**Product brief: low driverless carrier with a flat load plate**

**Who and why**
- We run internal transport in customers' factories and build our own vehicles. Our crews maintain them on site with hand tools.
- Aisles are too tight to turn in, so the carrier must move in any direction and spin on the spot.

**Job**
- Carry 100 kg, with its centre anywhere within 400 mm along by 290 mm across the middle.
- Travel at 1.0 m/s, the sites' speed limit.
- A loose load (friction 0.3) stays put in an ordinary stop from full speed.
- Find its way from a stored map, without floor markings, and take jobs over the site's wireless network.
- Run 4 hours between charges, moving half the time.

**Size and mass**
- At most 1,100 × 760 mm in plan, everything included.
- Load surface at least 800 × 580 mm, at most 430 mm above the floor.
- At most 125 kg empty, for the service van's lift.

**Floor and surroundings**
- Dry indoor factories; no washdown.
- Ramps of 5%, climbed in any direction while speeding up at 0.5 m/s².
- Sills of 5 mm, crossed in any direction.
- All wheels keep their grip when one stands 20 mm above the plane of the others.

**Safety**
- ISO 3691-4 for driverless trucks. People are detected all round, and a stop button is in reach at both ends.
- A stranded vehicle can be rolled aside by hand, even with a flat battery.

**Service**
- Battery swapped in 5 minutes, a wheel in 30, without opening the top.

**Volume and cost**
- 40 a year.
- Works cost up to €14,000, with little money tied up in tooling.

---

**What the wheels must carry**

I allow 110 kg for the empty vehicle, so 210 kg gross and 270 N on each wheel when empty. The worst case is the payload near a corner. I let its centre reach 163 mm sideways and 220 mm lengthwise, a little past the brief, because the plate's supports will stand there.

Climbing 5% with 3% rolling resistance and 0.5 m/s² takes 210 × (0.5 + 0.08 × 9.81) = 270 N.

**Moving sideways without steering**

Four steered wheels would need eight motors. Two steered wheels with two castors need four, but the castors swing round at every change of direction and push the vehicle off line in a tight aisle. Four mecanum wheels need four motors and no steering, and they can be bought. They roll less smoothly, which dry factory floors allow.

I take 203 mm wheels rated for 150 kg each. Their steel stays 6.5 mm inside the rollers' circle, which clears a 5 mm sill sideways. The track is 480 mm and the wheelbase 532 mm.

**Four wheels on a twisted floor**

A mecanum vehicle loses its direction when a wheel lifts, so a rigid frame is out. With springs, one wheel 20 mm high means 5 mm of travel at each wheel. To keep half of 270 N there, a spring may have only 27 N/mm, and a corner load that adds 600 N would then sink that corner by 22 mm.

One rocking axle and one fixed axle follow the floor, but the fixed axle takes all the roll. At the brief's load limits its lightest wheel keeps 270 + 61 − 296 = 35 N.

So both axles rock, and a balance beam under the battery makes them rock opposite ways. The roll moment is shared, and the lightest wheel keeps 270 + 61 − 148 = 183 N. With 100 kg over a support, the heaviest bears 270 + 448 + 167 = 885 N; I design for 900 N. Each link, 150 mm off the middle, takes 981 × 163 / 2 / 150 = 533 N. Rockers that swing 2° each way let one wheel stand 4 × 240 × tan 2° = 33.5 mm high.

**A drive in half the track**

Going straight, each wheel needs 270 / 4 × 0.1015 = 6.8 N m. Going diagonally only two wheels pull, and each needs 135 × 0.707 × 0.1015 = 9.7 N m. A 200 W servo of 0.64 N m through a 20:1 reducer at 85% gives 10.9 N m, and 21.8 N m peak on a 25 N m reducer. At 3,000 rpm the wheel turns at 150 rpm; 1.0 m/s needs 94.

Only 114 mm lie between the reducer's mounting side and the vehicle's middle, and the motor alone is 112 mm long. An inline drive doesn't fit. A right-angle reducer lets the motor stand upright, with its top 270 mm above the floor and still under the deck.

The reducer carries no vehicle weight. A 25 mm C45 axle runs in two 6005 bearings 36 mm apart. With 900 N acting up to 97 mm from its collar, the axle sees 87 N m / 1,534 mm³ = 57 MPa. Sideways thrust at the drive's peak adds up to 21.8 N m, or 14 MPa. At the collar's fillet C45 bears about 110 MPa for ever. The reducer rides on the axle, and a fork on a bronze block stops it from turning: 21.8 N m / 42 mm = 520 N.

**The way down from the load plate**

The load plate is 652 × 882 × 14 mm in 6061-T6. Solid it would weigh 21.7 kg; pockets 9 mm deep take out 9.6 kg, which helps the mass limit. Four hexagonal posts lead the load into two 30 mm profile rails. Each post stands 26 mm from the middle of a 12.7 mm bulkhead, so the rails hardly bend. The bulkheads hold the rockers' pins.

The posts also open a 66 mm gap under the plate. The navigation scanner looks out through it at the front, and a V-shaped prow behind leaves it 270°.

**Seeing and stopping**

Two more scanners hang low on opposite corners and together cover all sides. A scanner field or a stop button slows the drives at 1.5 m/s². From 1.0 m/s that takes 0.33 m, and a load with friction 0.3 slides only from 2.9 m/s². Then torque goes off and the motors' spring brakes close.

A foam bumper with contact strips is for docking only, at up to 0.1 m/s. Fast travel relies on the scanners, since a cushion for 1 m/s would need far more depth than the aisles allow.

To roll a dead vehicle aside, a guarded hold-to-run button frees the brakes, fed from the battery, a backup battery or a plugged-in charger. The backup is a 24 V, 1 Ah lithium pack on the base plate, under the battery drawer. The brakes draw 1.2 A, so it holds them open for 50 minutes. It is replaced, not recharged; with the main switch off, the button shows whether it still works.

**Energy for half a shift**

Control and computing take about 77 W. Rolling takes 210 × 9.81 × 0.03 = 62 W at the floor, about 90 W at the battery, and the open brakes 29 W. Moving half the time, that averages 136 W. A 25.6 V, 30 Ah lithium iron phosphate battery holds 768 Wh; 80% of it lasts 4.5 hours.

**Forty a year, without moulds**

At this volume the cost aim rules out stampings, castings and moulds. Shells, panels and arches are laser-cut and folded sheet; the louvred covers are punched. Folding asks for open corners and reliefs beside the flanges. Brackets, cheeks and bulkheads are milled from 6061 plate and screwed together, so no welded frame has to be machined afterwards. Only the bumper's steel ring is welded to its lugs. The six panel seats are printed in PA12, and the bumper's foam is routed.

Parts repeat: four like drives, four like cheeks, four like wheel arches. Wheels, motors, reducers, drivers, scanners, battery and most of the controls are bought; the motion board and the lamps' boards are our own.

**Cables past moving axles**

Only the motors' power and encoder leads cross to the rockers, which swing 2°. They pass through windows in the bulkheads. Most long runs to the vehicle's ends lie in open clips along the rails. There are no hoses.

**Building and servicing**

Each rocker is built with its drives, hung on its pin between two bulkheads, which are bolted to the base plate. Beam, drivers, arches and wheels follow, then the wired electronics tray, the shells, the rails and deck, and the load plate. The bumper, louvred covers, battery and middle panels come last.

The left middle panel is held by magnets. Behind it, two screws and the plugged leads hold the battery drawer. For a wheel, that side's middle panel and louvred covers come off first. Behind them, four screws and a plug free the bumper's side length, and then the axle's end screw releases the wheel. Larger work on the electronics means taking off the load plate.

**Check against the brief**

- Payload and its centre: met by calculation; 885 N on the worst wheel on level ground, rated for 150 kg or 1,470 N, and 71 of about 110 MPa in its axle.
- Any direction, 1.0 m/s: met; the drives reach 1.6 m/s straight and 1.1 m/s diagonally, and are limited to 1.0. With its two sides driven opposite ways it spins on the spot.
- Ramp: met on torque with the load in the middle, 9.7 of 10.9 N m. With the load fully off centre the lightest wheel may slip diagonally; to be tested. It would need a friction of 135 / 183 = 0.74, so the control must shift thrust to the opposite wheel, and use the other two to hold the turn that this causes. Even all of it takes 270 × 0.707 × 0.1015 = 19.4 N m there, above the rated torque but within the 21.8 N m peak.
- Loose load: met in an ordinary stop. If power fails, the brakes alone stop it. At the usual 0.64 N m for such motors they would give up to 4 × 15 / 0.1015 = 590 N. That is about 2.8 m/s² fully loaded, on the edge of sliding, but near 5 with a light load, which would slide. So the motors have brakes of 0.3 N m at most: with rolling resistance, 4 × 7.1 / 0.1015 + 110 × 9.81 × 0.03 = 312 N slows even the empty vehicle at 2.8 m/s², so close to 2.9 that it must be tested. A full one stops later: straight down a 5% ramp, without counting on rolling resistance, at (280 − 103) / 210 = 0.84 m/s², which takes 0.59 m instead of 0.33. Diagonally only two wheels brake, with 2 × 7.1 / (0.707 × 0.1015) = 198 N. That leaves (198 − 103) / 210 = 0.45 m/s², which takes 1.1 m. The scanners' fields are set for 1.1 m, plus the way covered before the brakes bite. These sums take the full 0.3 N m. A weaker brake needs longer fields, and the least torque is still to be settled with the motors' maker.
- Map and network: to be tested with the software.
- Running time: 4.5 hours estimated; to be tested.
- Plan size: met as drawn, 980 × 688 mm. Whether the larger bumper stays within 1,100 × 760 mm must be checked with the safety scanners chosen.
- Load surface: met, 650 × 880 mm against 580 × 800, flat and 381 mm high against 430. Pads over the top sheet's screws would stand 4 mm proud, and a small box would have to sit between them. So four countersunk M3 screws hold the sheet; their heads are 1.86 mm deep, which takes a 1.9 mm sheet instead of a 1.2 mm one. The antenna reaches 415 mm just behind the plate, so loads may not overhang there.
- Mass: about 112 kg summed over the parts, under the brief's limit. The 2 kg over my allowance put 5 N more on each wheel. The safety scanners and their bumper add to it; to be weighed with them.
- Surroundings: met for dry halls; the open louvres keep no water out.
- Sills: the wheels' steel has 1.5 mm to spare. The thrust and grip to climb them, hardest sideways and diagonally on the small rollers, must be worked out before release; then to be tested.
- Uneven floor: met, 33.5 mm against 20.
- ISO 3691-4: missed. The scanners are specified without a safety performance level, which has to be settled before people can rely on them. Both ends have a stop button, but only 236 mm above the floor. ISO 13850 advises 0.6 to 1.7 m, which would take raised buttons; whether the low ones count as in reach has to be asked of the buyer and settled in the assessment. The low scanners sit unguarded, only 10 mm behind the bumper's side face. A docking stop should use 9 mm of cushion, and a harder knock reaches them. The two low ones must become safety scanners of performance level d, with the bumper widened and lengthened to cover them; they are larger and cost more. Still to be worked out are the scanner's type, its seat in the body's corners, and a bumper that grows by no more than 60 mm at each end and 36 mm at each side. Then the whole vehicle has to be assessed and tested.
- Rolling aside: to be tested. With a flat battery, a charger would free the brakes only where there is one, so the backup battery feeds the release button too.
- Battery and wheel changes: to be timed; neither opens the top.
- Cost: not costed; the parts list, with the safety scanners, has to be priced against the €14,000. Folded sheet, repeated parts, bought drives and no moulds serve it; the two safety scanners work against it.

The safety scanners and the bumper that covers them are not in the model below yet, and we won't release it until they are.

design.py (build123d, millimetres) builds the pieces and their assembly, and ends with product, the parts list, where each made piece names the folder of its shop programs. Its other words: bodies: what moves as one, the first standing still; joins: how the copies of a body hold; joints: a tree, each at 0 in the pose drawn; stops: copies that meet at the end of a range; loops: pins that close a linkage; couples: gears, screws, belts and cables; rolls: how it runs on the floor; cables: drawn only; order: each copy with the way it comes from, and how far; show: about six seconds of the product at work; along: threaded on before the wire is fixed; carries: the load of its use; yearly: how many are made in a year; spec: the ratings, loads, sizes and flows of such a product; drives: what moves each axis; tools: tool points with their payload; unit: two parts of one bought reducer or screw; tolerances: datums, sizes and fits that matter, by piece. Part 1 of 4:

FILE: design.py
"""Omnidirectional AGV for 100 kg on four mecanum wheels. The front is -y, the robot's left is +x."""

import math

from build123d import *


# Sheet gauges and their inside bend radii
THIN, THIN_R = 1.21, 1.6
LIGHT, LIGHT_R = 1.52, 1.6
MEDIUM, MEDIUM_R = 1.9, 2
STOUT, STOUT_R = 3.04, 3.2
RELIEF = 1.5  # slot beside a flange
FLANGE, FLANGE_HOLE = 20, 12  # depth of a cover's flange, and its screws from the outer face

# Metric threads: coarse pitch and clearance hole
PITCH = {2: 0.4, 3: 0.5, 4: 0.7, 5: 0.8, 6: 1.0, 8: 1.25}
CLEAR = {2: 2.4, 3: 3.4, 4: 4.5, 5: 5.5, 6: 6.6, 8: 9.0}
SUNK = 2.24  # a countersunk head's diameter, in screw diameters (ISO 10642)
CLINCH = {4: (5.4, 7.9), 5: (6.4, 8.7)}  # self-clinching nuts: hole and body
CLINCH_HOLE = CLINCH[4][0]
DOWEL_PRESS = 0.02  # a hole that keeps a dowel is reamed so much under
TAPPING_D, TAPPING_PILOT = 4.2, 3.2

# Body
BODY_W, BODY_L, CORNER_R = 600, 866, 30
BASE_TOP, BASE_T = 52, 6.35
WALL_TOP, DECK_T = 295, 4.76
BASE_Z, DECK_TOP = BASE_TOP - BASE_T, WALL_TOP + DECK_T
SEAM_Y, SEAM = 136, 0.5  # where the louvred covers meet the middle panel, and the gap there
COVER_W, COVER_Z, COVER_LIP_Z = 260, 71, (71, 280)
COVER_X, COVER_RISE, COVER_SLOT, COVER_NOTCH = BODY_W / 2 - FLANGE_HOLE, 38, (6, 4.2), (14, 36)  # its screws and pins, from base and deck; room for the lamp board
COVER_SCREW_Z = (BASE_TOP + COVER_RISE, WALL_TOP - COVER_RISE)
PEG, PEG_PIN, PEG_SCREW, PEG_THREAD, PEG_PLAY = (19.05, 6.35, 47), (4, 12), 5.5, 8.5, 1  # the posts that a cover slides onto
PEG_Y = SEAM_Y + COVER_W + PEG_PLAY + PEG[1] / 2
SHELL_LEG = BODY_L / 2 - SEAM_Y - COVER_W - SEAM
SHELL_FLANGE_X, SHELL_SCREW_X = 255, (-225, -90, 90, 225)
LOUVRE_L, LOUVRE_W, LOUVRE_H = 60, 9, 3
LOUVRE_PITCH, LOUVRE_ROW, LOUVRE_TOP, LOUVRE_COUNTS = 75, 38, 262, (3, 2, 3, 2, 3)
PANEL_Z, PANEL_LIP, PANEL_LIP_Z = 74, 12, (110, 245)
PRY_NOTCH = (16, 2)  # for a screwdriver
SEAT_W, SEAT_PITCH, SEAT_Z, SEAT_TOP, SEAT_PROUD, SEAT_FLARE = 34, 104, 70, 86, 4.5, 9
CATCH_X, CATCH_SCREWS, CATCH_EAR = 100, [(-17.5, 7.4), (17.5, 7.4)], 3
GUARD_X, GUARD_END, SHORT_GUARD_END, GUARD_Z, GUARD_H = 152, 292, 262, 70.5, 65
GUARD_BLOCK, GUARD_STUD_X, GUARD_CHAMFER = (102, 50, 8), (175, 240), 1.2
GUARD_MID, GUARD_SCREW_Z = GUARD_Z + GUARD_H / 2, (-19, 19)
GUARD_SCREW, GUARD_SCREW_HOLE, GUARD_PILOT = (2.2, 6.5), 2.4, (1.7, 7)  # two pan heads on a guard's inner edge
BAFFLE_X, BAFFLE_LEG, BAFFLE_SCREW_X = (182, 296), 21, (205, 260)
BAFFLE_Y, BAFFLE_MID = SEAM_Y + THIN, (BASE_TOP + WALL_TOP) / 2
ARCH_L, ARCH_DEEP, ARCH_TOP, ARCH_SLOT, ARCH_SCREW_Z, ARCH_THREAD = 212, 119, 217.5, (78, 64), (90, 170), 8  # wheel housings

# Riser and load plate
RISER_W, RISER_L, RISER_TOP, RISER_FLANGE = BODY_W - 2, BODY_L - 2, 365, 18
PROW_Y, PROW_ANGLE, PROW_R = -143, 43, 30
PROW_TIP = PROW_Y - RISER_W / 2 * math.tan(math.radians(PROW_ANGLE))
PROW_FLANGE, PROW_SCREWS = (50, 370), (100, 330)  # along a leg from the tip
RISER_SCREW_Y = (-60, 150, 360)
PLATE_W, PLATE_L, PLATE_T, PLATE_R, PLATE_Z = 652, 882, 14, 22, 365.5
PLATE_TOP = PLATE_Z + PLATE_T
PAD_X, PAD_Y, PAD_D, PAD_THREAD = 260, 392, 25, 11  # left solid in the plate's corners, for the top sheet's screws
POCKET_DEPTH, POCKET_R, RIB, RIB_PITCH, POST_PAD = 9, 10, 10, 110, 36  # under the plate

# Bumper: foam cushions over contact strips, on a fixed steel ring in four lengths.
# The foam is closed-cell EVA of 100 kg/m3. A rib in its channel presses the strip, which closes within the first 4.
# It gives 22 at the sides and 31 at the ends, but under the two low scanners only 10 and 16 of that can be used.
BUMPER_W, BUMPER_L, BUMPER_R, BUMPER_Z, BUMPER_H, BUMPER_EDGE = 688, 980, 48, 34, 35, 3
BUMPER_JOINT = SEAM_Y + COVER_W + SEAM / 2  # the side lengths come off alone and free the wheels
RING_T, RING_H, RING_GAP = 5, 34.925, 0.5  # flat bar
RING_OUT = RING_GAP + RING_T  # from the body's face
HANGER, HANGER_X, HANGER_Y = (20, 24, 6.35), (-255, -60, 60, 255), (-383, -52, 52, 383)  # lugs on the ring
STRIP_W, STRIP_T, STRIP_Z, STRIP_PLAY, STRIP_SHORT, STRIP_RIB = 19, 4.8, 55.5, 0.2, 1.5, (5, 2)
STRIP_PLUG_AT, STRIP_PLUG_D, STRIP_PLUG_IN, STRIP_HOLE = (26, 61.5), 6.5, 8, 8

# Scanners, lamps and panel fittings
SCANNER_W, SCANNER_BASE, SCANNER_H, SCANNER_HOLES, SCANNER_LEAD_Z = 50, 35, 70, 40, (6.5, 11.5)
UPPER_SCANNER_Y, UPPER_SCANNER_Z = -8, 280  # from the front face
BRACKET_W, BRACKET_H, BRACKET_SHELF, BRACKET_SCREW_X, BRACKET_SCREW_Z = 50.8, 28.575, 6, 15, 266
BRACKET_TAIL, BRACKET_STAYS = 32, [(-15, 26), (15, 26)]  # spacers that tie it to the deck
BRACKET_SPOT = (6.5, 3)  # seats for the scanner's screws, and the metal left over them
LOW_SCANNER_OUT, LOW_SCANNER_Z, ARM_T = 53, 145, 6.35  # along the diagonal from the corner's centre
LOW_SCANNER_IN, SCANNER_EDGE = 7, 3  # toward the middle, which leaves scanner and arm 10 behind the bumper's side face
SCANNER_POST, SCANNER_POST_SCREW, NOTCH_ANGLE = (12.7, 25.4), 7.5, 42
SCANNER_POST_OUT = LOW_SCANNER_OUT - SCANNER_W / 2 - SCANNER_POST[0] / 2
LAMP_Z, LAMP_H, LAMP_FRONT, LAMP_SIDE, LAMP_PROUD = 214.5, 29, 8, 1, 0.4
LENS_SCREW_FRONT, LENS_SCREW_SIDE = 25, 3.75  # a small pan head at each end of a lens, from where the corner's curve ends
LAMP_BACK, LAMP_ROOM, LAMP_SCREW, LAMP_BOARD = 9, (11, 22), 16.5, (40, 26)
BOARD_T, BOARD_EDGE, BOARD_HOLE = 1.6, 2, 3.2
STOP_X, STOP_Z, PANEL_HOLE = 226, 236, 22.3  # IEC 60947-5-1 hole for 22 mm buttons
SOUNDER_Z, SOUNDER_W, SOUNDER_PROUD, SOUNDER_D, SOUNDER_SCREWS = 179, 72, 6, 60, 58
ANTENNA_X, ANTENNA_Z, ANTENNA_OUT, ANTENNA_TOP, ANTENNA_HOLE = -186, 330, 24, 415, 6.5
REAR_Z, RESET_X, RELEASE_X, CHARGE_X, MAIN_SCREW_X, MAIN_HOLE = 200, 130, -208, -110, 24, 32  # rear fittings
TAP_FUSE_X, TAP_FUSE_D, TAP_FUSE_HOLE = -164, 12, 12.3  # holder for a 5 x 20 fuse, beside the charge socket

# Mecanum wheel, bought; its steel stays 6.5 inside the rollers' circle
WHEEL_R, WHEEL_X, AXLE_Y = 101.5, 240, SEAM_Y + COVER_W / 2
ROLLERS, ROLLER_R, ROLLER_L, ROLLER_ANGLE, ROLLER_BOSS = 8, 22.5, 102, 45, (14, 0.9)
ROLLER_OUT = WHEEL_R - ROLLER_R
SPINDLE_D, SPINDLE_L, SPINDLE_END_D, SPINDLE_HEAD = 10, ROLLER_L + 2, 6, (10, 2.5)
HUB_L, HUB_D, HUB_WAIST, HUB_FLANGE, HUB_SPIGOT, HUB_SPIGOT_L = 96, 62, 48, 15, 40, 3
HUB_PCD, HUB_SCREW_HEAD, HUB_SEAT, HUB_RECESS, HUB_EDGE = 51, (9.5, 2.7), 50, 36, 1.2
DISC_R, DISC_T, DISC_BEND, TAB_W, FINGER_BACK, FINGER_R = 62, 4.76, 9, 13, 14, 10

# Drive, along the axle from the robot's middle
# The heaviest wheel, 900 N up to 97 from the collar, bends the axle with 57 MPa: at the fillet, half of what C45 bears for ever.
AXLE_BEARING, BEARING_EDGE, BEARING_SPAN = (25, 47, 12), 0.6, 36  # 6005
AXLE_D, AXLE_TAIL_D, COLLAR_D, AXLE_THREAD, AXLE_FILLET, HUB_FILLET = 25, 18, 31, 20, 0.6, 1
HUB_X = WHEEL_X - HUB_L / 2 - HUB_SPIGOT_L
OUTER_BEARING_X = 164
INNER_BEARING_X, COLLAR_X = OUTER_BEARING_X - BEARING_SPAN, OUTER_BEARING_X + AXLE_BEARING[2]
KEY_L, KEY_SIZES = 32, {AXLE_TAIL_D: (6, 6, 3.5, 2.8), AXLE_D: (8, 7, 4, 3.3)}  # DIN 6885 A: width, height, depth in the shaft and in the hub
CLIP_T, CLIP_GROOVE, CLIP_SLOT = 1.2, 23.9, 1.3  # DIN 471, 25 mm
BORE_CLIP_T, BORE_CLIP_GROOVE, BORE_CLIP_SLOT = 1.75, 49.5, 1.85  # DIN 472, 47 mm
DRIVE_X, DRIVE_T, DRIVE_H, DRIVE_SCREW_Z, DRIVE_THREAD = 124, 19.05, 74, 26, 14
DRIVE_MID, DRIVE_FACE = DRIVE_X + DRIVE_T / 2, DRIVE_X + DRIVE_T
HOUSING_X, HOUSING_END, HOUSING_D, HOUSING_LIP = DRIVE_X, 182, 60, 41
HOUSING_FLANGE_D, HOUSING_FLANGE_T, HOUSING_PCD = 85, 10, 72
DOWEL_D, DOWEL_L, DOWEL_IN, DOWEL_Z = 6, 20, 10, 13
REDUCER_W, REDUCER_L, REDUCER_TOP, REDUCER_PILOT, REDUCER_PCD, REDUCER_THREAD, RATIO = 70, 80, 56, 44, 68, 10, 20
TORQUE_ARM, TORQUE_ARM_T, TORQUE_FORK, REDUCER_GAP = 68, 7.94, (49, 28), 10  # the reducer stands so far off the bracket
TORQUE_PIN, TORQUE_PIN_AT, TORQUE_PIN_OUT = (8, 24), 42, 9.4
TORQUE_BLOCK, TORQUE_BLOCK_BORE = (12.7, 12.7, 9.2), 8.03  # bronze, on the pin; the motor's peak, 520 N, presses it with 8 MPa
FORK_SLOT, FORK_ROOT, FORK_R = TORQUE_BLOCK[1] + 0.1, 32, 3
AXLE_STEP = DRIVE_X - REDUCER_GAP  # the shoulder that the reducer's hollow shaft is drawn against
MOTOR_X = AXLE_STEP - REDUCER_W / 2
KEYS = {AXLE_TAIL_D: MOTOR_X + 8, AXLE_D: HUB_X + 24}  # where each key's middle lies
MOTOR_W, MOTOR_L, MOTOR_FLANGE, MOTOR_PILOT, MOTOR_PCD, MOTOR_SHAFT = 60, 112, 7, 50, 70, (14, 30)  # 60 mm servo flange
MOTOR_PLUG_X, MOTOR_PLUG_Z, SET_SCREW_Z = 12, 80, -13
SLEEVE_NOSE, WASHER_D, WASHER_T = 2, 34, 6
SLEEVE_X = AXLE_STEP - REDUCER_W - SLEEVE_NOSE
AXLE_START, AXLE_END = SLEEVE_X + 1, HUB_X + HUB_SEAT - 2  # both ends stop short, so that the washers clamp

# Frame and rockers
FRAME_T, AXLE_BAY, BULKHEAD_W, RAIL, RAIL_L = 12.7, 132, 356, 30, 720
BULKHEAD_TOP, RAIL_X = WALL_TOP - RAIL, (BULKHEAD_W - RAIL) / 2
BULKHEAD_Y = [side * AXLE_Y + way * (AXLE_BAY + FRAME_T) / 2 for side in (-1, 1) for way in (-1, 1)]
BULKHEAD_SCREW_X, BULKHEAD_THREAD = (-RAIL_X, 0, RAIL_X), 16
SLOT_MOUTH, SLOT_LIP, SLOT_W, SLOT_DEPTH, RAIL_CORE, RAIL_RECESS = 8.2, 2.2, 16.5, 9, 6.8, 11  # 30 mm profile, slot 8
POST_Y, POST_AF, POST_THREAD, POST_STUD, POST_STUD_IN = 2 * RIB_PITCH, 25.4, 20, 25, 12
ROCKER_SWING, ROCKER_PAD_X, ROCKER_PAD = 2, 120, (20, 8)
PIN_D, PIN_PLAY, PIN_SPIGOT, PIN_EDGE, BUSH = 20, 0.04, (16, 11.5), 0.5, (26, 15, 32, 3)
CHEEK_SEAT, CHEEK_SPOT, ROCKER_PLAY = 12, 36, 0.4  # a cheek is spot-faced to that thickness under its bush's flange
ROCKER_BAY = AXLE_BAY - ROCKER_PLAY - 2 * (CHEEK_SEAT + BUSH[3])  # only machined sizes make up the end play
WHEEL_WELL_X, WHEEL_WELL_L = 180, 196

# Both axles rock freely, and a balance beam makes them rock opposite ways: the floor may twist, but the body can't roll
# Empty, each wheel bears a quarter until one stands 33 higher. With 100 kg over a load post the lightest keeps half of that, and each link takes 530 N.
LINK_X, LINK_L, LINK_SPACER, LINK_EAR, LINK_WINDOW = 150, 64, (8.5, 17.462, 25), 12, (25, 38)
BALL_D, BALL_W, EYE_W, LOWER_EYE, UPPER_EYE = 15.88, 12, 9, (24, 42, 25), (22, 36, 16)  # M8 rod ends, ISO 12240-4: eye, length from its centre, thread
EYE_SHANK = (12.5, 14, 5)  # the upper one's: diameter, and its hexagon's flats and height
LINK_Y = AXLE_Y - ROCKER_BAY / 2 - FRAME_T - LINK_SPACER[2] - BALL_W / 2
BEAM_W, BEAM_H, BEAM_L, BEAM_Z, BEAM_THREAD = 15.875, 25.4, 2 * LINK_Y - BALL_W, 71, 16
BEAM_PIN, BEAM_BUSH, BEAM_BUSH_BORE, BEAM_PLAY = (12, 40), (14, 12, 20, 1), 12.05, 0.2
BEARER_T, BEARER_H, BEARER_L, BEARER_SCREW_Y, BEARER_THREAD = 12.7, 31.75, 320, (-148, -50, 50, 148), 16
BEARER_OUT, LINK_Z = (BEAM_W + BEAM_PLAY + BEARER_T) / 2 + BEAM_BUSH[3], BEAM_Z + LINK_L

# Battery and electrics
BATTERY = (320, 170, 96)
DRAWER_Z, DRAWER_X, DRAWER_W, DRAWER_NECK = 91, (-195, 275), 182, 168  # the battery's tray slides out to the left, over the panel's seats
DRAWER_EAR_Z, DRAWER_LOCK_Z, DRAWER_TOP, HAND_SLOT = 98, 104, 150, (90, 24)
RUNNER_T, RUNNER_H, RUNNER_IN, RUNNER_GROOVE, RUNNER_SCREW_X, RUNNER_THREADS = 9.525, 57.15, 87, (2.381, 4.3), (-170, 0, 170), (12, 10)
RUNNER_L = 395  # the runners stop short of the balance beam
RUNNER_X, RUNNER_Y = DRAWER_X[1] - MEDIUM - RUNNER_L / 2, RUNNER_IN + RUNNER_T / 2
CLAMP_W, CLAMP_LIP, CLAMP_END, CLAMP_SCREW_X, CLAMP_SCREW_Y = 100, 26, 195, 182, 35
FOAM, FOAM_GAP = (16, 90, 3), 2  # pads between clamp and battery, squeezed by a third
TRAY_W, TRAY_L, TRAY_Z, TRAY_LIP = 500, 256, 205, 22
TRAY_TOP = TRAY_Z + STOUT
PILLAR_X, PILLAR_Y, PILLAR_D, PILLAR_THREAD = 200, 108, 15.875, 15
EAR_T, PLUG_L = 3, 8  # mounting feet and plugs of the bought units
DRIVER, DRIVER_Z, DRIVER_HOLES = (76, 92, 32), 140, (66, 102)
COMPUTER, COMPUTER_AT, COMPUTER_HOLES = (96, 150, 42), (198, 0), (70, 162)
RADIO, RADIO_AT, RADIO_HOLES = (56, 76, 34), (-218, 50), (0, 88)
GYRO, GYRO_AT, GYRO_HOLES = (26, 26, 16), (-125, -92), (0, 38)
CONTACTOR, CONTACTOR_AT, CONTACTOR_HOLES = (40, 40, 34), [(30, -80), (100, -80)], (50, 0)
PRECHARGE, PRECHARGE_AT, PRECHARGE_HOLES = (40, 50, 28), (-45, -90), (52, 0)
CHOPPER, CHOPPER_AT, CHOPPER_HOLES = (50, 110, 40), (-232, 0), (0, 122)  # on the base, which cools it
MAIN_FUSE, MAIN_FUSE_AT, MAIN_FUSE_HOLES = (46, 26, 26), (234, 0), (58, 0)  # on the drawer, just behind the panel
BACKUP, BACKUP_AT, BACKUP_HOLES = (110, 58, 24), (200, 0), (0, 70)  # on the base, under the drawer
MOTION_BOARD, MOTION_AT, MOTION_HOLES, STANDOFF_H = (100, 84), (-198, -54), (92, 76), 8
SOCKET_H, SOCKET_PITCH, SOCKET_ROW = 7, 16, 33  # JST headers on the boards
MOTION_SOCKETS = {name: ((k % 5 - 2) * SOCKET_PITCH, SOCKET_ROW if k < 5 else -SOCKET_ROW) for k, name in enumerate(
    ("rear right lamp", "rear left lamp", "safety", "supply", "CAN", "front right lamp", "front left lamp", "sounder", "computer", "gyro"))}
DIN_W, DIN_H, DIN_T, DIN_L, DIN_Y, DIN_SCREW_X = 35, 7.5, 1, 282, 48, 100  # EN 60715 rail
DIN_UNITS = {"Safety controller": (-92, 84, 68), "Converter 24 V": (-33, 32, 68), "Converter 12 V": (0, 32, 68),
             "Fuse block": (24, 14, 68), "Supply block": (53, 40, 56), "Drive block": (97, 40, 56), "Brake block": (124, 14, 68)}  # x, width, height
DIN_UNIT_L, DIN_STOP, DIN_STOP_X = 84, (6, 48, 35), (-137, 134)
BLADE_FUSE, BLADE, BLADE_PITCH, BLADE_FUSE_Y = (19.1, 5.1, 12.3), (5.2, 0.65, 6.5), 9.3, 12  # ISO 8820-3 type C; two stand on each distribution block
HOLDER, HOLDER_T, HOLDER_GATE = (9, 8, 30), 1.2, 3  # open clips that carry the harness along the rails
HOLDERS = [(side, y) for side in (1, -1) for y in (-260, -110, 170, 310)]

# Nylon P-clips on the battery's plus leads: on the base, and on top of the rear bulkheads, 118 above the rocker
P_CLIP_D = 6  # diameter of the cable or bundle that it holds
P_CLIP_W = 10  # width of the band
P_CLIP_T = 1.2  # thickness of the band
P_CLIP_BEND = 1  # inner radius of the upper leg's bend
P_CLIP_HOLE = 4.4  # screw hole
P_CLIP_HX = 11.0  # from the cable's axis to the screw
P_CLIP_END = 16.0  # from the cable's axis to the legs' end
P_CLIP_X, P_CLIP_Y, P_CLIP_TOP_X, P_CLIP_THREAD = (70, 160), 121, 20, 7
P_CLIP_LEGS, P_CLIP_WASHER, P_CLIP_AXIS = 2 * P_CLIP_T + 0.2, (4.3, 9, 0.8), P_CLIP_T + P_CLIP_D / 2

UP, DOWN = (0, 0, 1), (0, 0, -1)
ON_FLOOR = (Align.CENTER, Align.CENTER, Align.MIN)


# ---------------------------------------------------------------- patterns and features


def at(x, y, z, way=UP):
    """A place whose z axis points along way: the mouth of a hole, or the seat of a screw."""
    return Plane((x, y, z), z_dir=way).location


def corners(x, y):
    """The points (+-x, +-y), each once."""
    return [(u, v) for u in sorted({-x, x}) for v in sorted({-y, y})]


def circle_of(diameter, count, start=0):
    return [tuple(Vector(diameter / 2, 0).rotate(Axis.Z, start + k * 360 / count))[:2] for k in range(count)]


def moved(place, points):
    """Points of a fitting's own plan, in the robot's plan."""
    return [tuple((place * Pos(*point)).position)[:2] for point in points]


def folded(plane, points, thickness, radius):
    """The section of a sheet whose middle runs through the points, bent to that inside radius."""
    with BuildSketch(plane) as section:
        with BuildLine():
            FilletPolyline(*points, radius=radius + thickness / 2)
        trace(line_width=thickness)
    return section.sketch


def add_flange(root, outward, inward, length, depth, thickness=THIN, radius=THIN_R, relief=RELIEF):
    """A flange on a wall. root: the middle of the wall's outer edge there; outward: past that edge; inward: the way it folds."""
    outward, inward, half = Vector(outward), Vector(inward), thickness / 2
    plane, notch = Plane(root, x_dir=inward, z_dir=inward.cross(outward)), radius + 2 * thickness
    with Locations(plane.location * Pos(half, -notch / 2)):
        Box(thickness, notch, length + 2 * relief, mode=Mode.SUBTRACT)
    extrude(folded(plane, [(half, -notch), (half, -half), (depth, -half)], thickness, radius), amount=length / 2, both=True)


def tapped(places, size, depth):
    """Blind tapped holes, drilled three pitches past the thread."""
    with Locations(*places):
        Hole(size / 2, depth)
        Hole((size - PITCH[size]) / 2, depth + 3 * PITCH[size])


def through(points, diameter, z=0):
    """Holes along z, right through."""
    with Locations(*[(x, y, z) for x, y in points]):
        Hole(diameter / 2)


def countersunk(points, z, size):
    with Locations(*[(x, y, z) for x, y in points]):
        CounterSinkHole(CLEAR[size] / 2, SUNK * size / 2, counter_sink_angle=90)


def turned(outline):
    """The half section of a round piece, from (diameter, z) points."""
    with BuildSketch(Plane.XZ) as section:
        Polygon(*[(d / 2, z) for d, z in outline], align=None)
    return section.sketch


# Frames on the body's outer faces, at floor level: x along the face, y inward
FRONT, REAR = Pos(0, -BODY_L / 2), Rot(0, 0, 180) * Pos(0, -BODY_L / 2)
LEFT, RIGHT = Rot(0, 0, 90) * Pos(0, -BODY_W / 2), Rot(0, 0, -90) * Pos(0, -BODY_W / 2)
ENDS, SIDES = [FRONT, REAR], [LEFT, RIGHT]
COVERS = [LEFT * Pos(-AXLE_Y), RIGHT * Pos(AXLE_Y), LEFT * Pos(AXLE_Y), RIGHT * Pos(-AXLE_Y)]
CORNER = Pos(BODY_W / 2 - CORNER_R, CORNER_R)  # centre of a shell's corner
DIAGONAL = CORNER * Rot(0, 0, -45)  # x out along the corner's diagonal
LOW_MOUNT = Pos(-LOW_SCANNER_IN) * DIAGONAL
PROW_LEGS = [Pos(0, PROW_TIP) * Rot(0, 0, side * PROW_ANGLE) for side in (1, -1)]
QUARTERS = [(1, -1), (-1, -1), (1, 1), (-1, 1)]  # front left, front right, rear left, rear right

# Hole patterns that two pieces share
SHELL_SCREWS = [moved(end, [(x, FLANGE_HOLE) for x in SHELL_SCREW_X]) for end in ENDS]
PROW_HOLES = [p for leg, side in zip(PROW_LEGS, (1, -1)) for p in moved(leg, [(side * s, FLANGE_HOLE) for s in PROW_SCREWS])]
RISER_HOLES = [(side * (BODY_W / 2 - FLANGE_HOLE), y) for side in (-1, 1) for y in RISER_SCREW_Y]
CATCHES = [side * Pos(way * CATCH_X, THIN, WALL_TOP) for side in SIDES for way in (-1, 1)]
CATCH_HOLES = [p for catch in CATCHES for p in moved(catch, CATCH_SCREWS)]
PEG_HOLES = [(sx * COVER_X + way * PEG_SCREW, sy * PEG_Y) for sx, sy in QUARTERS for way in (-1, 1)]
STAY_HOLES = moved(FRONT, BRACKET_STAYS)
SEATS = [side * Pos(k * SEAT_PITCH) for side in SIDES for k in (-1, 0, 1)]
SEAT_HOLES = [p for seat in SEATS for p in moved(seat, [(0, FLANGE_HOLE)])]
BAFFLE_HOLES = [(sx * x, sy * (BAFFLE_Y + FLANGE_HOLE)) for sx, sy in QUARTERS for x in BAFFLE_SCREW_X]
BULKHEAD_HOLES = [(x, y) for y in BULKHEAD_Y for x in BULKHEAD_SCREW_X]
SCANNER_POST_HOLES = [(SCANNER_POST_OUT, -SCANNER_POST_SCREW), (SCANNER_POST_OUT, SCANNER_POST_SCREW)]
SCANNER_FOOT_HOLES = [p for end in ENDS for p in moved(end * LOW_MOUNT, SCANNER_POST_HOLES)]
SCANNER_SCREWS = corners(SCANNER_HOLES / 2, SCANNER_HOLES / 2)
HANGERS = ([end * Pos(x, -RING_GAP, BASE_Z - HANGER[2]) for end in ENDS for x in HANGER_X]
           + [side * Pos(y, -RING_GAP, BASE_TOP) for side in SIDES for y in HANGER_Y])  # under the base at the ends, on it at the sides
HANGER_HOLES = [p for place in HANGERS for p in moved(place, [(0, RING_GAP + FLANGE_HOLE)])]
RUNNER_HOLES = [(RUNNER_X + x, way * RUNNER_Y) for way in (-1, 1) for x in RUNNER_SCREW_X]
BEARER_HOLES = [(way * BEARER_OUT - LINK_X, y) for way in (-1, 1) for y in BEARER_SCREW_Y]
DECK_SCREWS = SHELL_SCREWS[0] + BAFFLE_HOLES
POSTS, PADS, PILLARS = corners(RAIL_X, POST_Y), corners(PAD_X, PAD_Y), corners(PILLAR_X, PILLAR_Y)
CLAMP_HOLES = corners(CLAMP_SCREW_X, CLAMP_SCREW_Y)
LOUVRES = [((k - (count - 1) / 2) * LOUVRE_PITCH, LOUVRE_TOP - row * LOUVRE_ROW) for row, count in enumerate(LOUVRE_COUNTS) for k in range(count)]
HOUSING_HOLES, MOTOR_HOLES, REDUCER_HOLES = circle_of(HOUSING_PCD, 4, 45), circle_of(MOTOR_PCD, 4, 45), circle_of(REDUCER_PCD, 4, 45)


def feet(centre, spacing):
    return moved(Pos(*centre), corners(spacing[0] / 2, spacing[1] / 2))


UNIT_HOLES = (feet(COMPUTER_AT, COMPUTER_HOLES) + feet(RADIO_AT, RADIO_HOLES) + feet(GYRO_AT, GYRO_HOLES)
              + feet(PRECHARGE_AT, PRECHARGE_HOLES) + [p for centre in CONTACTOR_AT for p in feet(centre, CONTACTOR_HOLES)])
FUSE_HOLES, CHOPPER_SCREWS = feet(MAIN_FUSE_AT, MAIN_FUSE_HOLES), feet(CHOPPER_AT, CHOPPER_HOLES)
BACKUP_SCREWS = feet(BACKUP_AT, BACKUP_HOLES)
P_CLIP_HOLES = [(x, P_CLIP_Y - P_CLIP_HX) for x in P_CLIP_X]
DIN_HOLES, STANDOFF_HOLES = feet((0, DIN_Y), (2 * DIN_SCREW_X, 0)), feet(MOTION_AT, MOTION_HOLES)
DRIVER_SCREWS = [p for side in (-1, 1) for p in feet((side * MOTOR_X, DRIVER_Z - WHEEL_R), DRIVER_HOLES)]


# ---------------------------------------------------------------- covers


LENS_CORNERS = [Pos(way * (BODY_W / 2 - CORNER_R), CORNER_R, LAMP_Z) * Rot(0, 90 - 90 * way, 0) for way in (1, -1)]
LENS_SCREWS = [at(-LENS_SCREW_FRONT, -CORNER_R, 0, (0, -1, 0)), at(CORNER_R, LENS_SCREW_SIDE, 0, (1, 0, 0))]


def shell():
    """The wall round one end of the body, with its flanges, lamp windows and the holes that both ends have."""
    side, half = (BODY_W - THIN) / 2, THIN / 2
    with BuildPart() as wall:
        extrude(folded(Plane.XY.offset(BASE_TOP), [(-side, SHELL_LEG), (-side, half), (side, half), (side, SHELL_LEG)], THIN, CORNER_R - THIN),
                amount=WALL_TOP - BASE_TOP, dir=UP)
        add_flange((0, 0, BASE_TOP), DOWN, (0, 1, 0), 2 * SHELL_FLANGE_X, FLANGE)
        add_flange((0, 0, WALL_TOP), UP, (0, 1, 0), 2 * SHELL_FLANGE_X, FLANGE)
        through([(x, FLANGE_HOLE) for x in SHELL_SCREW_X], CLINCH_HOLE)
        with Locations(*[(way * (BODY_W / 2 - LAMP_FRONT), LAMP_SIDE, LAMP_Z) for way in (-1, 1)]):
            Box(2 * CORNER_R, 2 * CORNER_R, LAMP_H, mode=Mode.SUBTRACT)
        with Locations(*[corner * place for corner in LENS_CORNERS for place in LENS_SCREWS]):
            Hole(CLEAR[2] / 2, 2 * THIN)
        with BuildSketch(Plane(DIAGONAL)):  # notch for the low scanner and its post
            Polygon((0, 0), *[Vector(2 * CORNER_R, 0).rotate(Axis.Z, way * NOTCH_ANGLE) for way in (-1, 1)], align=None)
        extrude(amount=LOW_SCANNER_Z + ARM_T + SEAM, mode=Mode.SUBTRACT)
        wall_holes([(STOP_X, STOP_Z)], PANEL_HOLE)
        wall_holes([STRIP_PLUG_AT], STRIP_HOLE)
        wall_holes([(way * x, GUARD_MID) for way in (-1, 1) for x in GUARD_STUD_X], CLEAR[4])
    return wall.part


def wall_holes(points, diameter, y=0):
    with Locations(*[at(x, y, z, (0, -1, 0)) for x, z in points]):
        Hole(diameter / 2, 2 * THIN)


def make_front_shell():
    notch = BRACKET_W / 2 + SEAM
    with BuildPart() as front:
        add(shell())
        with Locations((0, 0, UPPER_SCANNER_Z - BRACKET_SHELF - SEAM)):
            Box(2 * notch, 3 * FLANGE, SCANNER_H, align=ON_FLOOR, mode=Mode.SUBTRACT)
        wall_holes([(-BRACKET_SCREW_X, BRACKET_SCREW_Z), (BRACKET_SCREW_X, BRACKET_SCREW_Z)], CLEAR[4])
        wall_holes([(0, SOUNDER_Z)], SOUNDER_D + 1)
        wall_holes(feet((0, SOUNDER_Z), (SOUNDER_SCREWS, SOUNDER_SCREWS)), CLEAR[3])
    return front.part


def make_rear_shell():
    with BuildPart() as rear:
        add(shell())
        wall_holes([(x, REAR_Z) for x in (RESET_X, RELEASE_X, CHARGE_X)], PANEL_HOLE)
        wall_holes([(TAP_FUSE_X, REAR_Z)], TAP_FUSE_HOLE)
        wall_holes([(0, REAR_Z)], MAIN_HOLE)
        wall_holes([(-MAIN_SCREW_X, REAR_Z), (MAIN_SCREW_X, REAR_Z)], CLEAR[4])
    return rear.part


def louvre_hood(y):
    """The room under a louvre that rises from the face at y. It opens downward."""
    with BuildPart() as hood:
        with BuildSketch(Plane.XZ.offset(-y)):
            Rectangle(LOUVRE_L, LOUVRE_W)
        extrude(amount=LOUVRE_H)
        for normal, point in (((0, -LOUVRE_W, LOUVRE_H), (0, y, LOUVRE_W / 2)), ((1, -1, 0), (LOUVRE_L / 2, y, 0)), ((-1, -1, 0), (-LOUVRE_L / 2, y, 0))):
            split(bisect_by=Plane(point, z_dir=normal), keep=Keep.BOTTOM)
    return hood.part


def make_louvred_cover():
    """One lip slides onto two pins; the other takes two screws from the middle bay."""
    outside, inside, top = louvre_hood(0), louvre_hood(THIN), WALL_TOP - SEAM
    with BuildPart() as cover:
        with Locations((0, THIN / 2, COVER_Z)):
            Box(COVER_W, THIN, top - COVER_Z, align=ON_FLOOR)
        add_flange((0, 0, top), UP, (0, 1, 0), COVER_W - 2 * FLANGE_HOLE, FLANGE)
        for way in (-1, 1):
            add_flange((way * COVER_W / 2, 0, sum(COVER_LIP_Z) / 2), (way, 0, 0), (0, 1, 0), COVER_LIP_Z[1] - COVER_LIP_Z[0], FLANGE)
        with BuildSketch(Plane.YZ):  # close across, so that it can't rattle on its pins
            with Locations(*[(FLANGE_HOLE, z) for z in COVER_SCREW_Z]):
                SlotOverall(*COVER_SLOT, rotation=90)
        extrude(amount=COVER_W, both=True, mode=Mode.SUBTRACT)
        with Locations((0, FLANGE, LAMP_Z)):
            Box(COVER_W, 2 * COVER_NOTCH[0], COVER_NOTCH[1], mode=Mode.SUBTRACT)
        with Locations(*[(x, 0, z) for x, z in LOUVRES]):
            add(outside)
            add(inside, mode=Mode.SUBTRACT)
    return cover.part


PEG_TAPS, PEG_BORE = [at(way * PEG_SCREW, 0, 0, DOWN) for way in (-1, 1)], at(0, PEG[1] / 2, COVER_RISE, (0, 1, 0))


def make_cover_post():
    """Stands on the base or hangs from the deck, with a pin for the cover's outer lip."""
    with BuildPart() as post:
        Box(*PEG, align=ON_FLOOR)
        tapped(PEG_TAPS, 3, PEG_THREAD)
        with Locations(PEG_BORE):
            Hole((PEG_PIN[0] - DOWEL_PRESS) / 2)
    return post.part


def make_middle_panel():
    half, top = SEAM_Y - SEAM, WALL_TOP - SEAM
    with BuildPart() as panel:
        with Locations((0, THIN / 2, PANEL_Z)):
            Box(2 * half, THIN, top - PANEL_Z, align=ON_FLOOR)
        for way in (-1, 1):
            add_flange((way * half, 0, sum(PANEL_LIP_Z) / 2), (way, 0, 0), (0, 1, 0), PANEL_LIP_Z[1] - PANEL_LIP_Z[0], PANEL_LIP)
        with Locations((0, 0, top)):
            Box(PRY_NOTCH[0], 2 * THIN, 2 * PRY_NOTCH[1], mode=Mode.SUBTRACT)
    return panel.part


def make_panel_seat():
    """Takes the middle panel's lower edge. Its lip flares so that the panel tips out."""
    play, flare = 0.3, (SEAT_TOP - PANEL_Z) * math.tan(math.radians(SEAT_FLARE))
    with BuildPart() as seat:
        with BuildSketch(Plane.YZ):
            Polygon((0, BASE_TOP), (FLANGE, BASE_TOP), (FLANGE, SEAT_Z), (5, PANEL_Z + 5), (THIN + play, PANEL_Z + 5), (THIN + play, PANEL_Z), (-play, PANEL_Z),
                    (-play - flare, SEAT_TOP), (-SEAT_PROUD, SEAT_TOP), (-SEAT_PROUD, SEAT_Z), (0, SEAT_Z), align=None)
        extrude(amount=SEAT_W / 2, both=True)
        with Locations(at(0, FLANGE_HOLE, BASE_TOP, DOWN)):
            Hole(TAPPING_PILOT / 2, 14)
    return seat.part


def guard_screws(way):
    return [at(way * GUARD_X, -GUARD_BLOCK[2] / 2, GUARD_MID + z, (-way, 0, 0)) for z in GUARD_SCREW_Z]


def guard(end, outer_return):
    """A shallow box on the corner of a shell. Its top follows the corner."""
    face, fold = -GUARD_BLOCK[2] - THIN, THIN + THIN_R
    inner_return, half = -face - SEAM, THIN / 2
    start, stop = GUARD_X + half, end - half
    with BuildPart() as box:
        extrude(folded(Plane.XY.offset(GUARD_Z), [(start, face + inner_return), (start, face + half), (stop, face + half), (stop, face + outer_return)], THIN, THIN_R),
                amount=GUARD_H - fold - THIN, dir=UP)
        top = Plane.YZ.offset((GUARD_X + end) / 2)
        extrude(folded(top, [(face + half, GUARD_MID), (face + half, GUARD_Z + GUARD_H - half), (face + outer_return, GUARD_Z + GUARD_H - half)], THIN, THIN_R),
                amount=(end - GUARD_X) / 2 - fold - SEAM, both=True)
        with BuildSketch(Plane.XY.offset(GUARD_Z + GUARD_H - fold)):
            with Locations((0, BODY_L / 2)):
                RectangleRounded(BODY_W + 2 * SEAM, BODY_L + 2 * SEAM, CORNER_R + SEAM)
        extrude(amount=fold, mode=Mode.SUBTRACT)
        wall_holes([(x, GUARD_MID) for x in GUARD_STUD_X], 4, face)
        with Locations(*guard_screws(1)):
            Hole(GUARD_SCREW_HOLE / 2, THIN)
    return box.part


def make_corner_guard():
    with BuildPart() as box:
        add(mirror(guard(GUARD_END, 16.5), Plane.YZ, mode=Mode.PRIVATE))
    return box.part


def make_scanner_guard():
    return guard(SHORT_GUARD_END, GUARD_BLOCK[2] + THIN - SEAM)


GUARD_PILOTS = [at(0, y, GUARD_BLOCK[2] / 2, (-1, 0, 0)) for y in GUARD_SCREW_Z]


def make_guard_block():
    """Its end at x = 0 lies against the guard's inner edge, with a chamfer for the bend."""
    with BuildPart() as block:
        Box(*GUARD_BLOCK, align=(Align.MIN, Align.CENTER, Align.MIN))
        chamfer(block.edges().filter_by(Axis.Y).group_by(Axis.X)[0].sort_by(Axis.Z)[-1], GUARD_CHAMFER)
        through([(x - GUARD_X - THIN, 0) for x in GUARD_STUD_X], 6)
        with Locations(*GUARD_PILOTS):
            Hole(GUARD_PILOT[0] / 2, GUARD_PILOT[1])
    return block.part


def make_baffle():
    """Closes the middle bay, takes a cover's screws, and ties the deck to the base. Turned over, it fits the other side."""
    half, height = LIGHT / 2, (WALL_TOP - BASE_TOP) / 2
    middle, length = sum(BAFFLE_SCREW_X) / 2, BAFFLE_SCREW_X[1] - BAFFLE_SCREW_X[0] + 2 * FLANGE_HOLE + 4
    with BuildPart() as baffle:
        extrude(folded(Plane.XY, [(BAFFLE_X[1], half), (BAFFLE_X[0] + half, half), (BAFFLE_X[0] + half, BAFFLE_LEG)], LIGHT, LIGHT_R), amount=height - 6, both=True)
        extrude(folded(Plane.YZ.offset(middle), [(FLANGE, half - height), (half, half - height), (half, height - half), (FLANGE, height - half)], LIGHT, LIGHT_R),
                amount=length / 2, both=True)
        through([(x, FLANGE_HOLE) for x in BAFFLE_SCREW_X], CLINCH_HOLE)
        wall_holes([(COVER_X, z - BAFFLE_MID) for z in COVER_SCREW_Z], CLINCH_HOLE)
    return baffle.part


ARCH_HOLES = [(way * (AXLE_BAY + FRAME_T) / 2, z) for way in (-1, 1) for z in ARCH_SCREW_Z]


def make_wheel_arch():
    """Shuts a wheel off from the inside of the body. The upper louvres air the body above it."""
    fold = THIN + THIN_R + SEAM
    with BuildPart() as arch:
        extrude(folded(Plane.XY.offset(BASE_TOP), [(way * (ARCH_L - THIN) / 2, y) for way, y in ((-1, ARCH_DEEP), (-1, THIN / 2), (1, THIN / 2), (1, ARCH_DEEP))], THIN, THIN_R),
                amount=ARCH_TOP - fold - BASE_TOP, dir=UP)
        extrude(folded(Plane.YZ, [(THIN / 2, WHEEL_R), (THIN / 2, ARCH_TOP - THIN / 2), (ARCH_DEEP, ARCH_TOP - THIN / 2)], THIN, THIN_R), amount=ARCH_L / 2 - fold, both=True)
        with BuildSketch(Plane.XZ):  # the bearing housing swings in it
            with Locations((0, WHEEL_R)):
                SlotOverall(*ARCH_SLOT, rotation=90)
        extrude(amount=2 * THIN, both=True, mode=Mode.SUBTRACT)
        wall_holes(ARCH_HOLES, CLEAR[4])
    return arch.part


def scanner_notch():
    with Locations((0, -BODY_L / 2 + UPPER_SCANNER_Y)):
        Rectangle(SCANNER_W + 2, SCANNER_W + 2, mode=Mode.SUBTRACT)


def make_deck():
    with BuildPart() as deck:
        with BuildSketch():
            RectangleRounded(BODY_W, BODY_L, CORNER_R)
            scanner_notch()
            # Service windows over the tray, the side bays, the rear drives and the front drives
            RectangleRounded(270, 380, 20, mode=Mode.SUBTRACT)
            with Locations(*corners(228, 0)):
                RectangleRounded(76, 240, 20, mode=Mode.SUBTRACT)
            with Locations((0, 308)):
                RectangleRounded(270, 174, 12, mode=Mode.SUBTRACT)
            with Locations((0, -265)):
                RectangleRounded(250, 86, 12, mode=Mode.SUBTRACT)
        extrude(amount=DECK_T)
        countersunk(DECK_SCREWS + STAY_HOLES, DECK_T, 4)
        countersunk(PEG_HOLES, DECK_T, 3)
        through(SHELL_SCREWS[1], CLEAR[4])
        through(POSTS, CLEAR[8])
        through(PROW_HOLES + RISER_HOLES, 4)
        through(CATCH_HOLES, 3)
    return deck.part


def make_deck_cover():
    """The floor of the scanner gap. It hides the front screws, and the prow clamps it."""
    inner = PROW_TIP + RISER_FLANGE / math.cos(math.radians(PROW_ANGLE))
    reach = (-SEAM_Y - inner) / math.tan(math.radians(PROW_ANGLE))
    with BuildPart() as cover:
        with BuildSketch():
            RectangleRounded(BODY_W - 1, BODY_L - 1, CORNER_R - 0.5)
            Polygon((0, inner), (reach, -SEAM_Y), (BODY_W, -SEAM_Y), (BODY_W, BODY_L), (-BODY_W, BODY_L), (-BODY_W, -SEAM_Y), (-reach, -SEAM_Y), align=None, mode=Mode.SUBTRACT)
            scanner_notch()
        extrude(amount=THIN)
        through(PROW_HOLES, CLEAR[4])
    return cover.part


def make_riser_prow():
    """A V that leaves the upper scanner its 270 degrees."""
    half, slope = THIN / 2, math.radians(PROW_ANGLE)
    side, tip = RISER_W / 2 - half, PROW_TIP + half / math.cos(slope)
    knee = tip + side * math.tan(slope)
    with BuildPart() as prow:
        with BuildSketch():
            with BuildLine() as line:
                Polyline((-side, -SEAM_Y), (-side, knee), (0, tip), (side, knee), (side, -SEAM_Y))
                fillet(line.vertices().sort_by(Axis.Y)[0], PROW_R - half)
                fillet(line.vertices().filter_by_position(Axis.Y, knee - 0.1, knee + 0.1), THIN_R + half)
            trace(line_width=THIN)
        extrude(amount=RISER_TOP - DECK_TOP - THIN, dir=UP)
        for leg, way in zip(PROW_LEGS, (1, -1)):
            add_flange((leg * Pos(way * sum(PROW_FLANGE) / 2)).position, DOWN, leg.y_axis.direction, PROW_FLANGE[1] - PROW_FLANGE[0], RISER_FLANGE)
        through(PROW_HOLES, CLEAR[4])
    return prow.part


def make_riser_back():
    side, back, front = (RISER_W - THIN) / 2, (RISER_L - THIN) / 2, SEAM - SEAM_Y
    start, stop = front + 10, RISER_L / 2 - CORNER_R - 15
    with BuildPart() as riser:
        extrude(folded(Plane.XY, [(-side, front), (-side, back), (side, back), (side, front)], THIN, CORNER_R - 1 - THIN), amount=RISER_TOP - DECK_TOP, dir=UP)
        add_flange((0, RISER_L / 2, 0), DOWN, (0, -1, 0), 2 * SHELL_FLANGE_X, RISER_FLANGE)
        for way in (-1, 1):
            add_flange((way * RISER_W / 2, (start + stop) / 2, 0), DOWN, (-way, 0, 0), stop - start, RISER_FLANGE)
        through(SHELL_SCREWS[1] + RISER_HOLES, CLEAR[4])
        wall_holes([(ANTENNA_X, ANTENNA_Z - DECK_TOP)], ANTENNA_HOLE, RISER_L / 2)
    return riser.part


def plate_pockets():
    """Centre, width and length of the pockets under the load plate. They stop short of the posts and the corner pads."""
    pockets = []
    for column in range(2):
        for row in range(4):
            x0, x1 = column * RAIL_X + RIB / 2, (column + 1) * RAIL_X - RIB / 2 - column * RIB
            y0, y1 = row * RIB_PITCH + RIB / 2, (row + 1) * RIB_PITCH - RIB / 2 - (row == 3) * RIB
            x0, x1 = (x0 + (POST_PAD - RIB) / 2, x1) if column else (x0, x1 - (POST_PAD - RIB) / 2)
            x1 = PAD_X - PAD_D / 2 if (column, row) == (1, 3) else x1
            pockets += [(centre, x1 - x0, y1 - y0) for centre in corners((x0 + x1) / 2, (y0 + y1) / 2)]
    return pockets


def make_load_plate():
    with BuildPart() as plate:
        with BuildSketch():
            RectangleRounded(PLATE_W, PLATE_L, PLATE_R)
        extrude(amount=PLATE_T)
        with BuildSketch():
            for centre, width, length in plate_pockets():
                with Locations(centre):
                    RectangleRounded(width, length, POCKET_R)
        extrude(amount=POCKET_DEPTH, mode=Mode.SUBTRACT)
        countersunk(POSTS, PLATE_T, 8)
        tapped([at(x, y, PLATE_T) for x, y in PADS], 3, PAD_THREAD)
    return plate.part


def make_top_sheet():
    """The wear face of the load plate. It is just thick enough to sink its four screws' heads."""
    with BuildPart() as sheet:
        with BuildSketch():
            RectangleRounded(PLATE_W - 2, PLATE_L - 2, PLATE_R - 1)
        extrude(amount=MEDIUM)
        countersunk(PADS, MEDIUM, 3)
    return sheet.part


# ---------------------------------------------------------------- bumper


def body_outline(out, mode=Mode.ADD):
    """The body's plan, grown by out."""
    RectangleRounded(BODY_W + 2 * out, BODY_L + 2 * out, CORNER_R + out, mode=mode)


def bumper_segment(x0, x1, y0, y1):
    """The cushion between those limits: closed-cell foam under a sprayed skin, with a ribbed channel for the contact strip."""
    with BuildPart() as segment:
        with BuildSketch():
            RectangleRounded(BUMPER_W, BUMPER_L, BUMPER_R)
        extrude(amount=BUMPER_H)
        fillet(segment.edges().group_by(Axis.Z)[-1], BUMPER_EDGE)
        with BuildSketch():
            body_outline(RING_OUT)
        extrude(amount=BUMPER_H, mode=Mode.SUBTRACT)
        with BuildSketch(Plane.XY.offset(STRIP_Z - BUMPER_Z)):
            body_outline(RING_OUT + STRIP_T + STRIP_PLAY)
        extrude(amount=STRIP_CHANNEL / 2, both=True, mode=Mode.SUBTRACT)
        for way in (-1, 1):  # relieved above and below the rib
            with BuildSketch(Plane.XY.offset(STRIP_Z - BUMPER_Z + way * STRIP_RIB[0] / 2)):
                body_outline(RING_OUT + STRIP_T + STRIP_PLAY + STRIP_RIB[1])
            extrude(amount=way * (STRIP_CHANNEL - STRIP_RIB[0]) / 2, mode=Mode.SUBTRACT)
        with Locations(((x0 + x1) / 2, (y0 + y1) / 2)):
            Box(abs(x1 - x0) - SEAM, abs(y1 - y0) - SEAM, 3 * BUMPER_H, mode=Mode.INTERSECT)
    return segment.part


def make_bumper_corner_a():
    """Rear left and front right."""
    return bumper_segment(0, BUMPER_W, BUMPER_JOINT, BUMPER_L)


def make_bumper_corner_b():
    """Front left and rear right."""
    with BuildPart() as corner:
        add(mirror(make_bumper_corner_a(), Plane.XZ, mode=Mode.PRIVATE))
    return corner.part


def make_bumper_side():
    return bumper_segment(0, BUMPER_W, -BUMPER_JOINT, BUMPER_JOINT)


RING_LEG, RING_SIDE_L, STRIP_CHANNEL = BODY_L / 2 - BUMPER_JOINT - SEAM / 2, 2 * BUMPER_JOINT - SEAM, STRIP_W + 1
RING_WAY = at(STRIP_PLUG_AT[0], -RING_OUT, STRIP_PLUG_AT[1], (0, -1, 0))


def end_band(out, thickness, z, leg):
    """The section of a band that runs round one end of the body, so far outside it."""
    middle = out + thickness / 2
    side = BODY_W / 2 + middle
    return folded(Plane.XY.offset(z), [(-side, leg), (-side, -middle), (side, -middle), (side, leg)], thickness, CORNER_R + out)

def make_bumper_ring():
    """The front or rear length. A hard knock presses it against the base plate's edge."""
    with BuildPart() as ring:
        extrude(end_band(RING_GAP, RING_T, BUMPER_Z, RING_LEG), amount=RING_H, dir=UP)
        with Locations(RING_WAY):
            Hole(STRIP_HOLE / 2)
    return ring.part


def make_bumper_ring_side():
    """Four screws from above hold it, behind the side's covers."""
    with BuildPart() as bar:
        with Locations((0, -RING_GAP - RING_T / 2, BUMPER_Z)):
            Box(RING_SIDE_L, RING_T, RING_H, align=ON_FLOOR)
        with Locations(RING_WAY):
            Hole(STRIP_HOLE / 2)
    return bar.part


def make_bumper_hanger():
    """A lug that is welded to the ring and screwed to the base plate."""
    with BuildPart() as hanger:
        Box(*HANGER, align=(Align.CENTER, Align.MIN, Align.MIN))
        fillet(hanger.edges().filter_by(Axis.Z).group_by(Axis.Y)[-1], 4)
        through([(0, RING_GAP + FLANGE_HOLE)], CLEAR[6])
    return hanger.part


# ---------------------------------------------------------------- scanner mounts and lamps

BRACKET_NOSE, BRACKET_THREAD = UPPER_SCANNER_Y - SCANNER_W / 2, 8
BRACKET_HOLES = [(x, UPPER_SCANNER_Y + y) for x, y in SCANNER_SCREWS if y < 0]
BRACKET_TAPS = [at(way * BRACKET_SCREW_X, 0, BRACKET_SCREW_Z - UPPER_SCANNER_Z, (0, 1, 0)) for way in (-1, 1)]


def make_scanner_bracket():
    """The scanner's screws go in from below, outside the shell; the deck's notch locates its back."""
    with BuildPart() as bracket:
        with BuildSketch(Plane.YZ):
            Polygon((BRACKET_NOSE, 0), (0, -BRACKET_H), (0, -BRACKET_SHELF), (BRACKET_TAIL, -BRACKET_SHELF), (BRACKET_TAIL, 0), align=None)
        extrude(amount=BRACKET_W / 2, both=True)
        with Locations(*[at(x, y, -BRACKET_H, DOWN) for x, y in BRACKET_HOLES]):
            CounterBoreHole(CLEAR[3] / 2, BRACKET_SPOT[0] / 2, BRACKET_H - BRACKET_SPOT[1])
        through(BRACKET_STAYS, 4)
        tapped(BRACKET_TAPS, 4, BRACKET_THREAD)
    return bracket.part


SCANNER_POST_H, SCANNER_POST_THREADS = LOW_SCANNER_Z - BASE_TOP, (11, 7)
SCANNER_POST_FOOT = [at(0, y, 0, DOWN) for _, y in SCANNER_POST_HOLES]
SCANNER_POST_HEAD = [at(0, y, SCANNER_POST_H) for _, y in SCANNER_POST_HOLES]
SCANNER_POST_WAY = (9.525, 15)  # width and depth of the notch for the scanner's leads, which are laid in from above


def make_scanner_post():
    with BuildPart() as post:
        Box(*SCANNER_POST, SCANNER_POST_H, align=ON_FLOOR)
        tapped(SCANNER_POST_FOOT, 4, SCANNER_POST_THREADS[0])
        tapped(SCANNER_POST_HEAD, 3, SCANNER_POST_THREADS[1])
        with Locations((0, 0, SCANNER_POST_H)):
            Box(SCANNER_POST[0], SCANNER_POST_WAY[0], 2 * SCANNER_POST_WAY[1], mode=Mode.SUBTRACT)
    return post.part


ARM_HOLES = [(LOW_SCANNER_OUT + x, y) for x, y in SCANNER_SCREWS]


def make_scanner_arm():
    nose, half, neck, heel = LOW_SCANNER_OUT + SCANNER_W / 2, SCANNER_W / 2, SCANNER_POST[1] / 2, SCANNER_POST_OUT - SCANNER_POST[0] / 2
    with BuildPart() as arm:
        with BuildSketch() as plan:
            back = nose - SCANNER_W
            Polygon((nose, half), (back, half), (back, neck), (heel, neck), (heel, -neck), (back, -neck), (back, -neck - 3), (back - 9, -half), (nose, -half), align=None)
            chamfer(plan.vertices().group_by(Axis.X)[-1], SCANNER_EDGE)
        extrude(amount=ARM_T)
        countersunk(ARM_HOLES + SCANNER_POST_HOLES, ARM_T, 3)
    return arm.part


LENS_H, LENS_THREAD, LENS_EAR_T, LENS_EAR_THREAD = LAMP_H - 0.4, 7.5, 6.5, 3.5
LENS_EAR_TAPS = [place * Pos(0, 0, -THIN) for place in LENS_SCREWS]
LENS_TAPS = [Rot(0, 0, -45) * at(LAMP_BACK, way * LAMP_SCREW, 0, (-1, 0, 0)) for way in (-1, 1)]


def make_lamp_lens():
    """A corner of amber acrylic that fills the window, with an ear screwed behind each wall and a room for the LEDs."""
    inner, outer, ramp, back = CORNER_R - THIN, CORNER_R + LAMP_PROUD, 4, LAMP_BACK * math.sqrt(2)
    front, side, ear = -LENS_SCREW_FRONT - 4, SHELL_LEG - CORNER_R, LENS_EAR_T - inner
    with BuildPart() as lens:
        with BuildSketch() as plan:
            with BuildLine():
                crown = CenterArc((0, 0), outer, -90, 81)
                Polyline(crown @ 1, (inner, LAMP_SIDE - 1.2), (inner, side), (back + side, side), (back + ear, ear), (front, ear), (front, -inner),
                         (1.2 - LAMP_FRONT, -inner), (1.2 + ramp - LAMP_FRONT, -outer), crown @ 0)
            make_face()
            fillet([plan.vertices().sort_by_distance(p)[0] for p in ((inner, LAMP_SIDE - 1.2), (1.2 - LAMP_FRONT, -inner), (back + ear, ear))], 5)
            with Locations(Rot(0, 0, -45) * Pos(LAMP_BACK)):
                RectangleRounded(2 * LAMP_ROOM[0], LAMP_ROOM[1], 5, mode=Mode.SUBTRACT)
        extrude(amount=LENS_H / 2, both=True)
        tapped(LENS_TAPS, 3, LENS_THREAD)
        tapped(LENS_EAR_TAPS, 2, LENS_EAR_THREAD)
    return lens.part


def board(size, holes):
    with BuildPart() as bare:
        with BuildSketch():
            RectangleRounded(*size, BOARD_EDGE)
        extrude(amount=BOARD_T)
        through(holes, BOARD_HOLE)
    return bare.part


def make_lamp_board():
    return board(LAMP_BOARD, corners(LAMP_SCREW, 0))


def make_motion_board():
    return board(MOTION_BOARD, feet((0, 0), MOTION_HOLES))


# ---------------------------------------------------------------- frame


def make_base_plate():
    with BuildPart() as base:
        with BuildSketch():
            RectangleRounded(BODY_W, BODY_L, CORNER_R)
            with Locations(*corners(BODY_W / 2, AXLE_Y)):
                RectangleRounded(BODY_W - 2 * WHEEL_WELL_X, WHEEL_WELL_L, 10, mode=Mode.SUBTRACT)
        extrude(amount=BASE_T)
        through(BULKHEAD_HOLES + BEARER_HOLES, CLEAR[6])
        through(PILLARS + RUNNER_HOLES, CLEAR[5])
        through(SHELL_SCREWS[0] + SHELL_SCREWS[1] + BAFFLE_HOLES + SEAT_HOLES + SCANNER_FOOT_HOLES, CLEAR[4])
        through(CHOPPER_SCREWS + BACKUP_SCREWS + P_CLIP_HOLES, 4)
        through(PEG_HOLES, CLEAR[3])
        through(HANGER_HOLES, 6)
    return base.part


DRIVE_HOLES, DOWEL_HOLES = corners(DRIVE_MID, DRIVE_SCREW_Z), corners(DRIVE_MID, DOWEL_Z)
LINK_HOLES = [(way * LINK_X, LINK_Z - WHEEL_R) for way in (-1, 1)]
PIN_MOUTHS = [at(0, 0, FRAME_T), at(0, 0, 0, DOWN)]
ARCH_TAPS = [at(way * BULKHEAD_W / 2, z - WHEEL_R, FRAME_T / 2, (way, 0, 0)) for way in (-1, 1) for z in ARCH_SCREW_Z]
P_CLIP_TAPS = [at(way * (P_CLIP_TOP_X + P_CLIP_HX), BULKHEAD_TOP - WHEEL_R, FRAME_T / 2, (0, 1, 0)) for way in (-1, 1)]
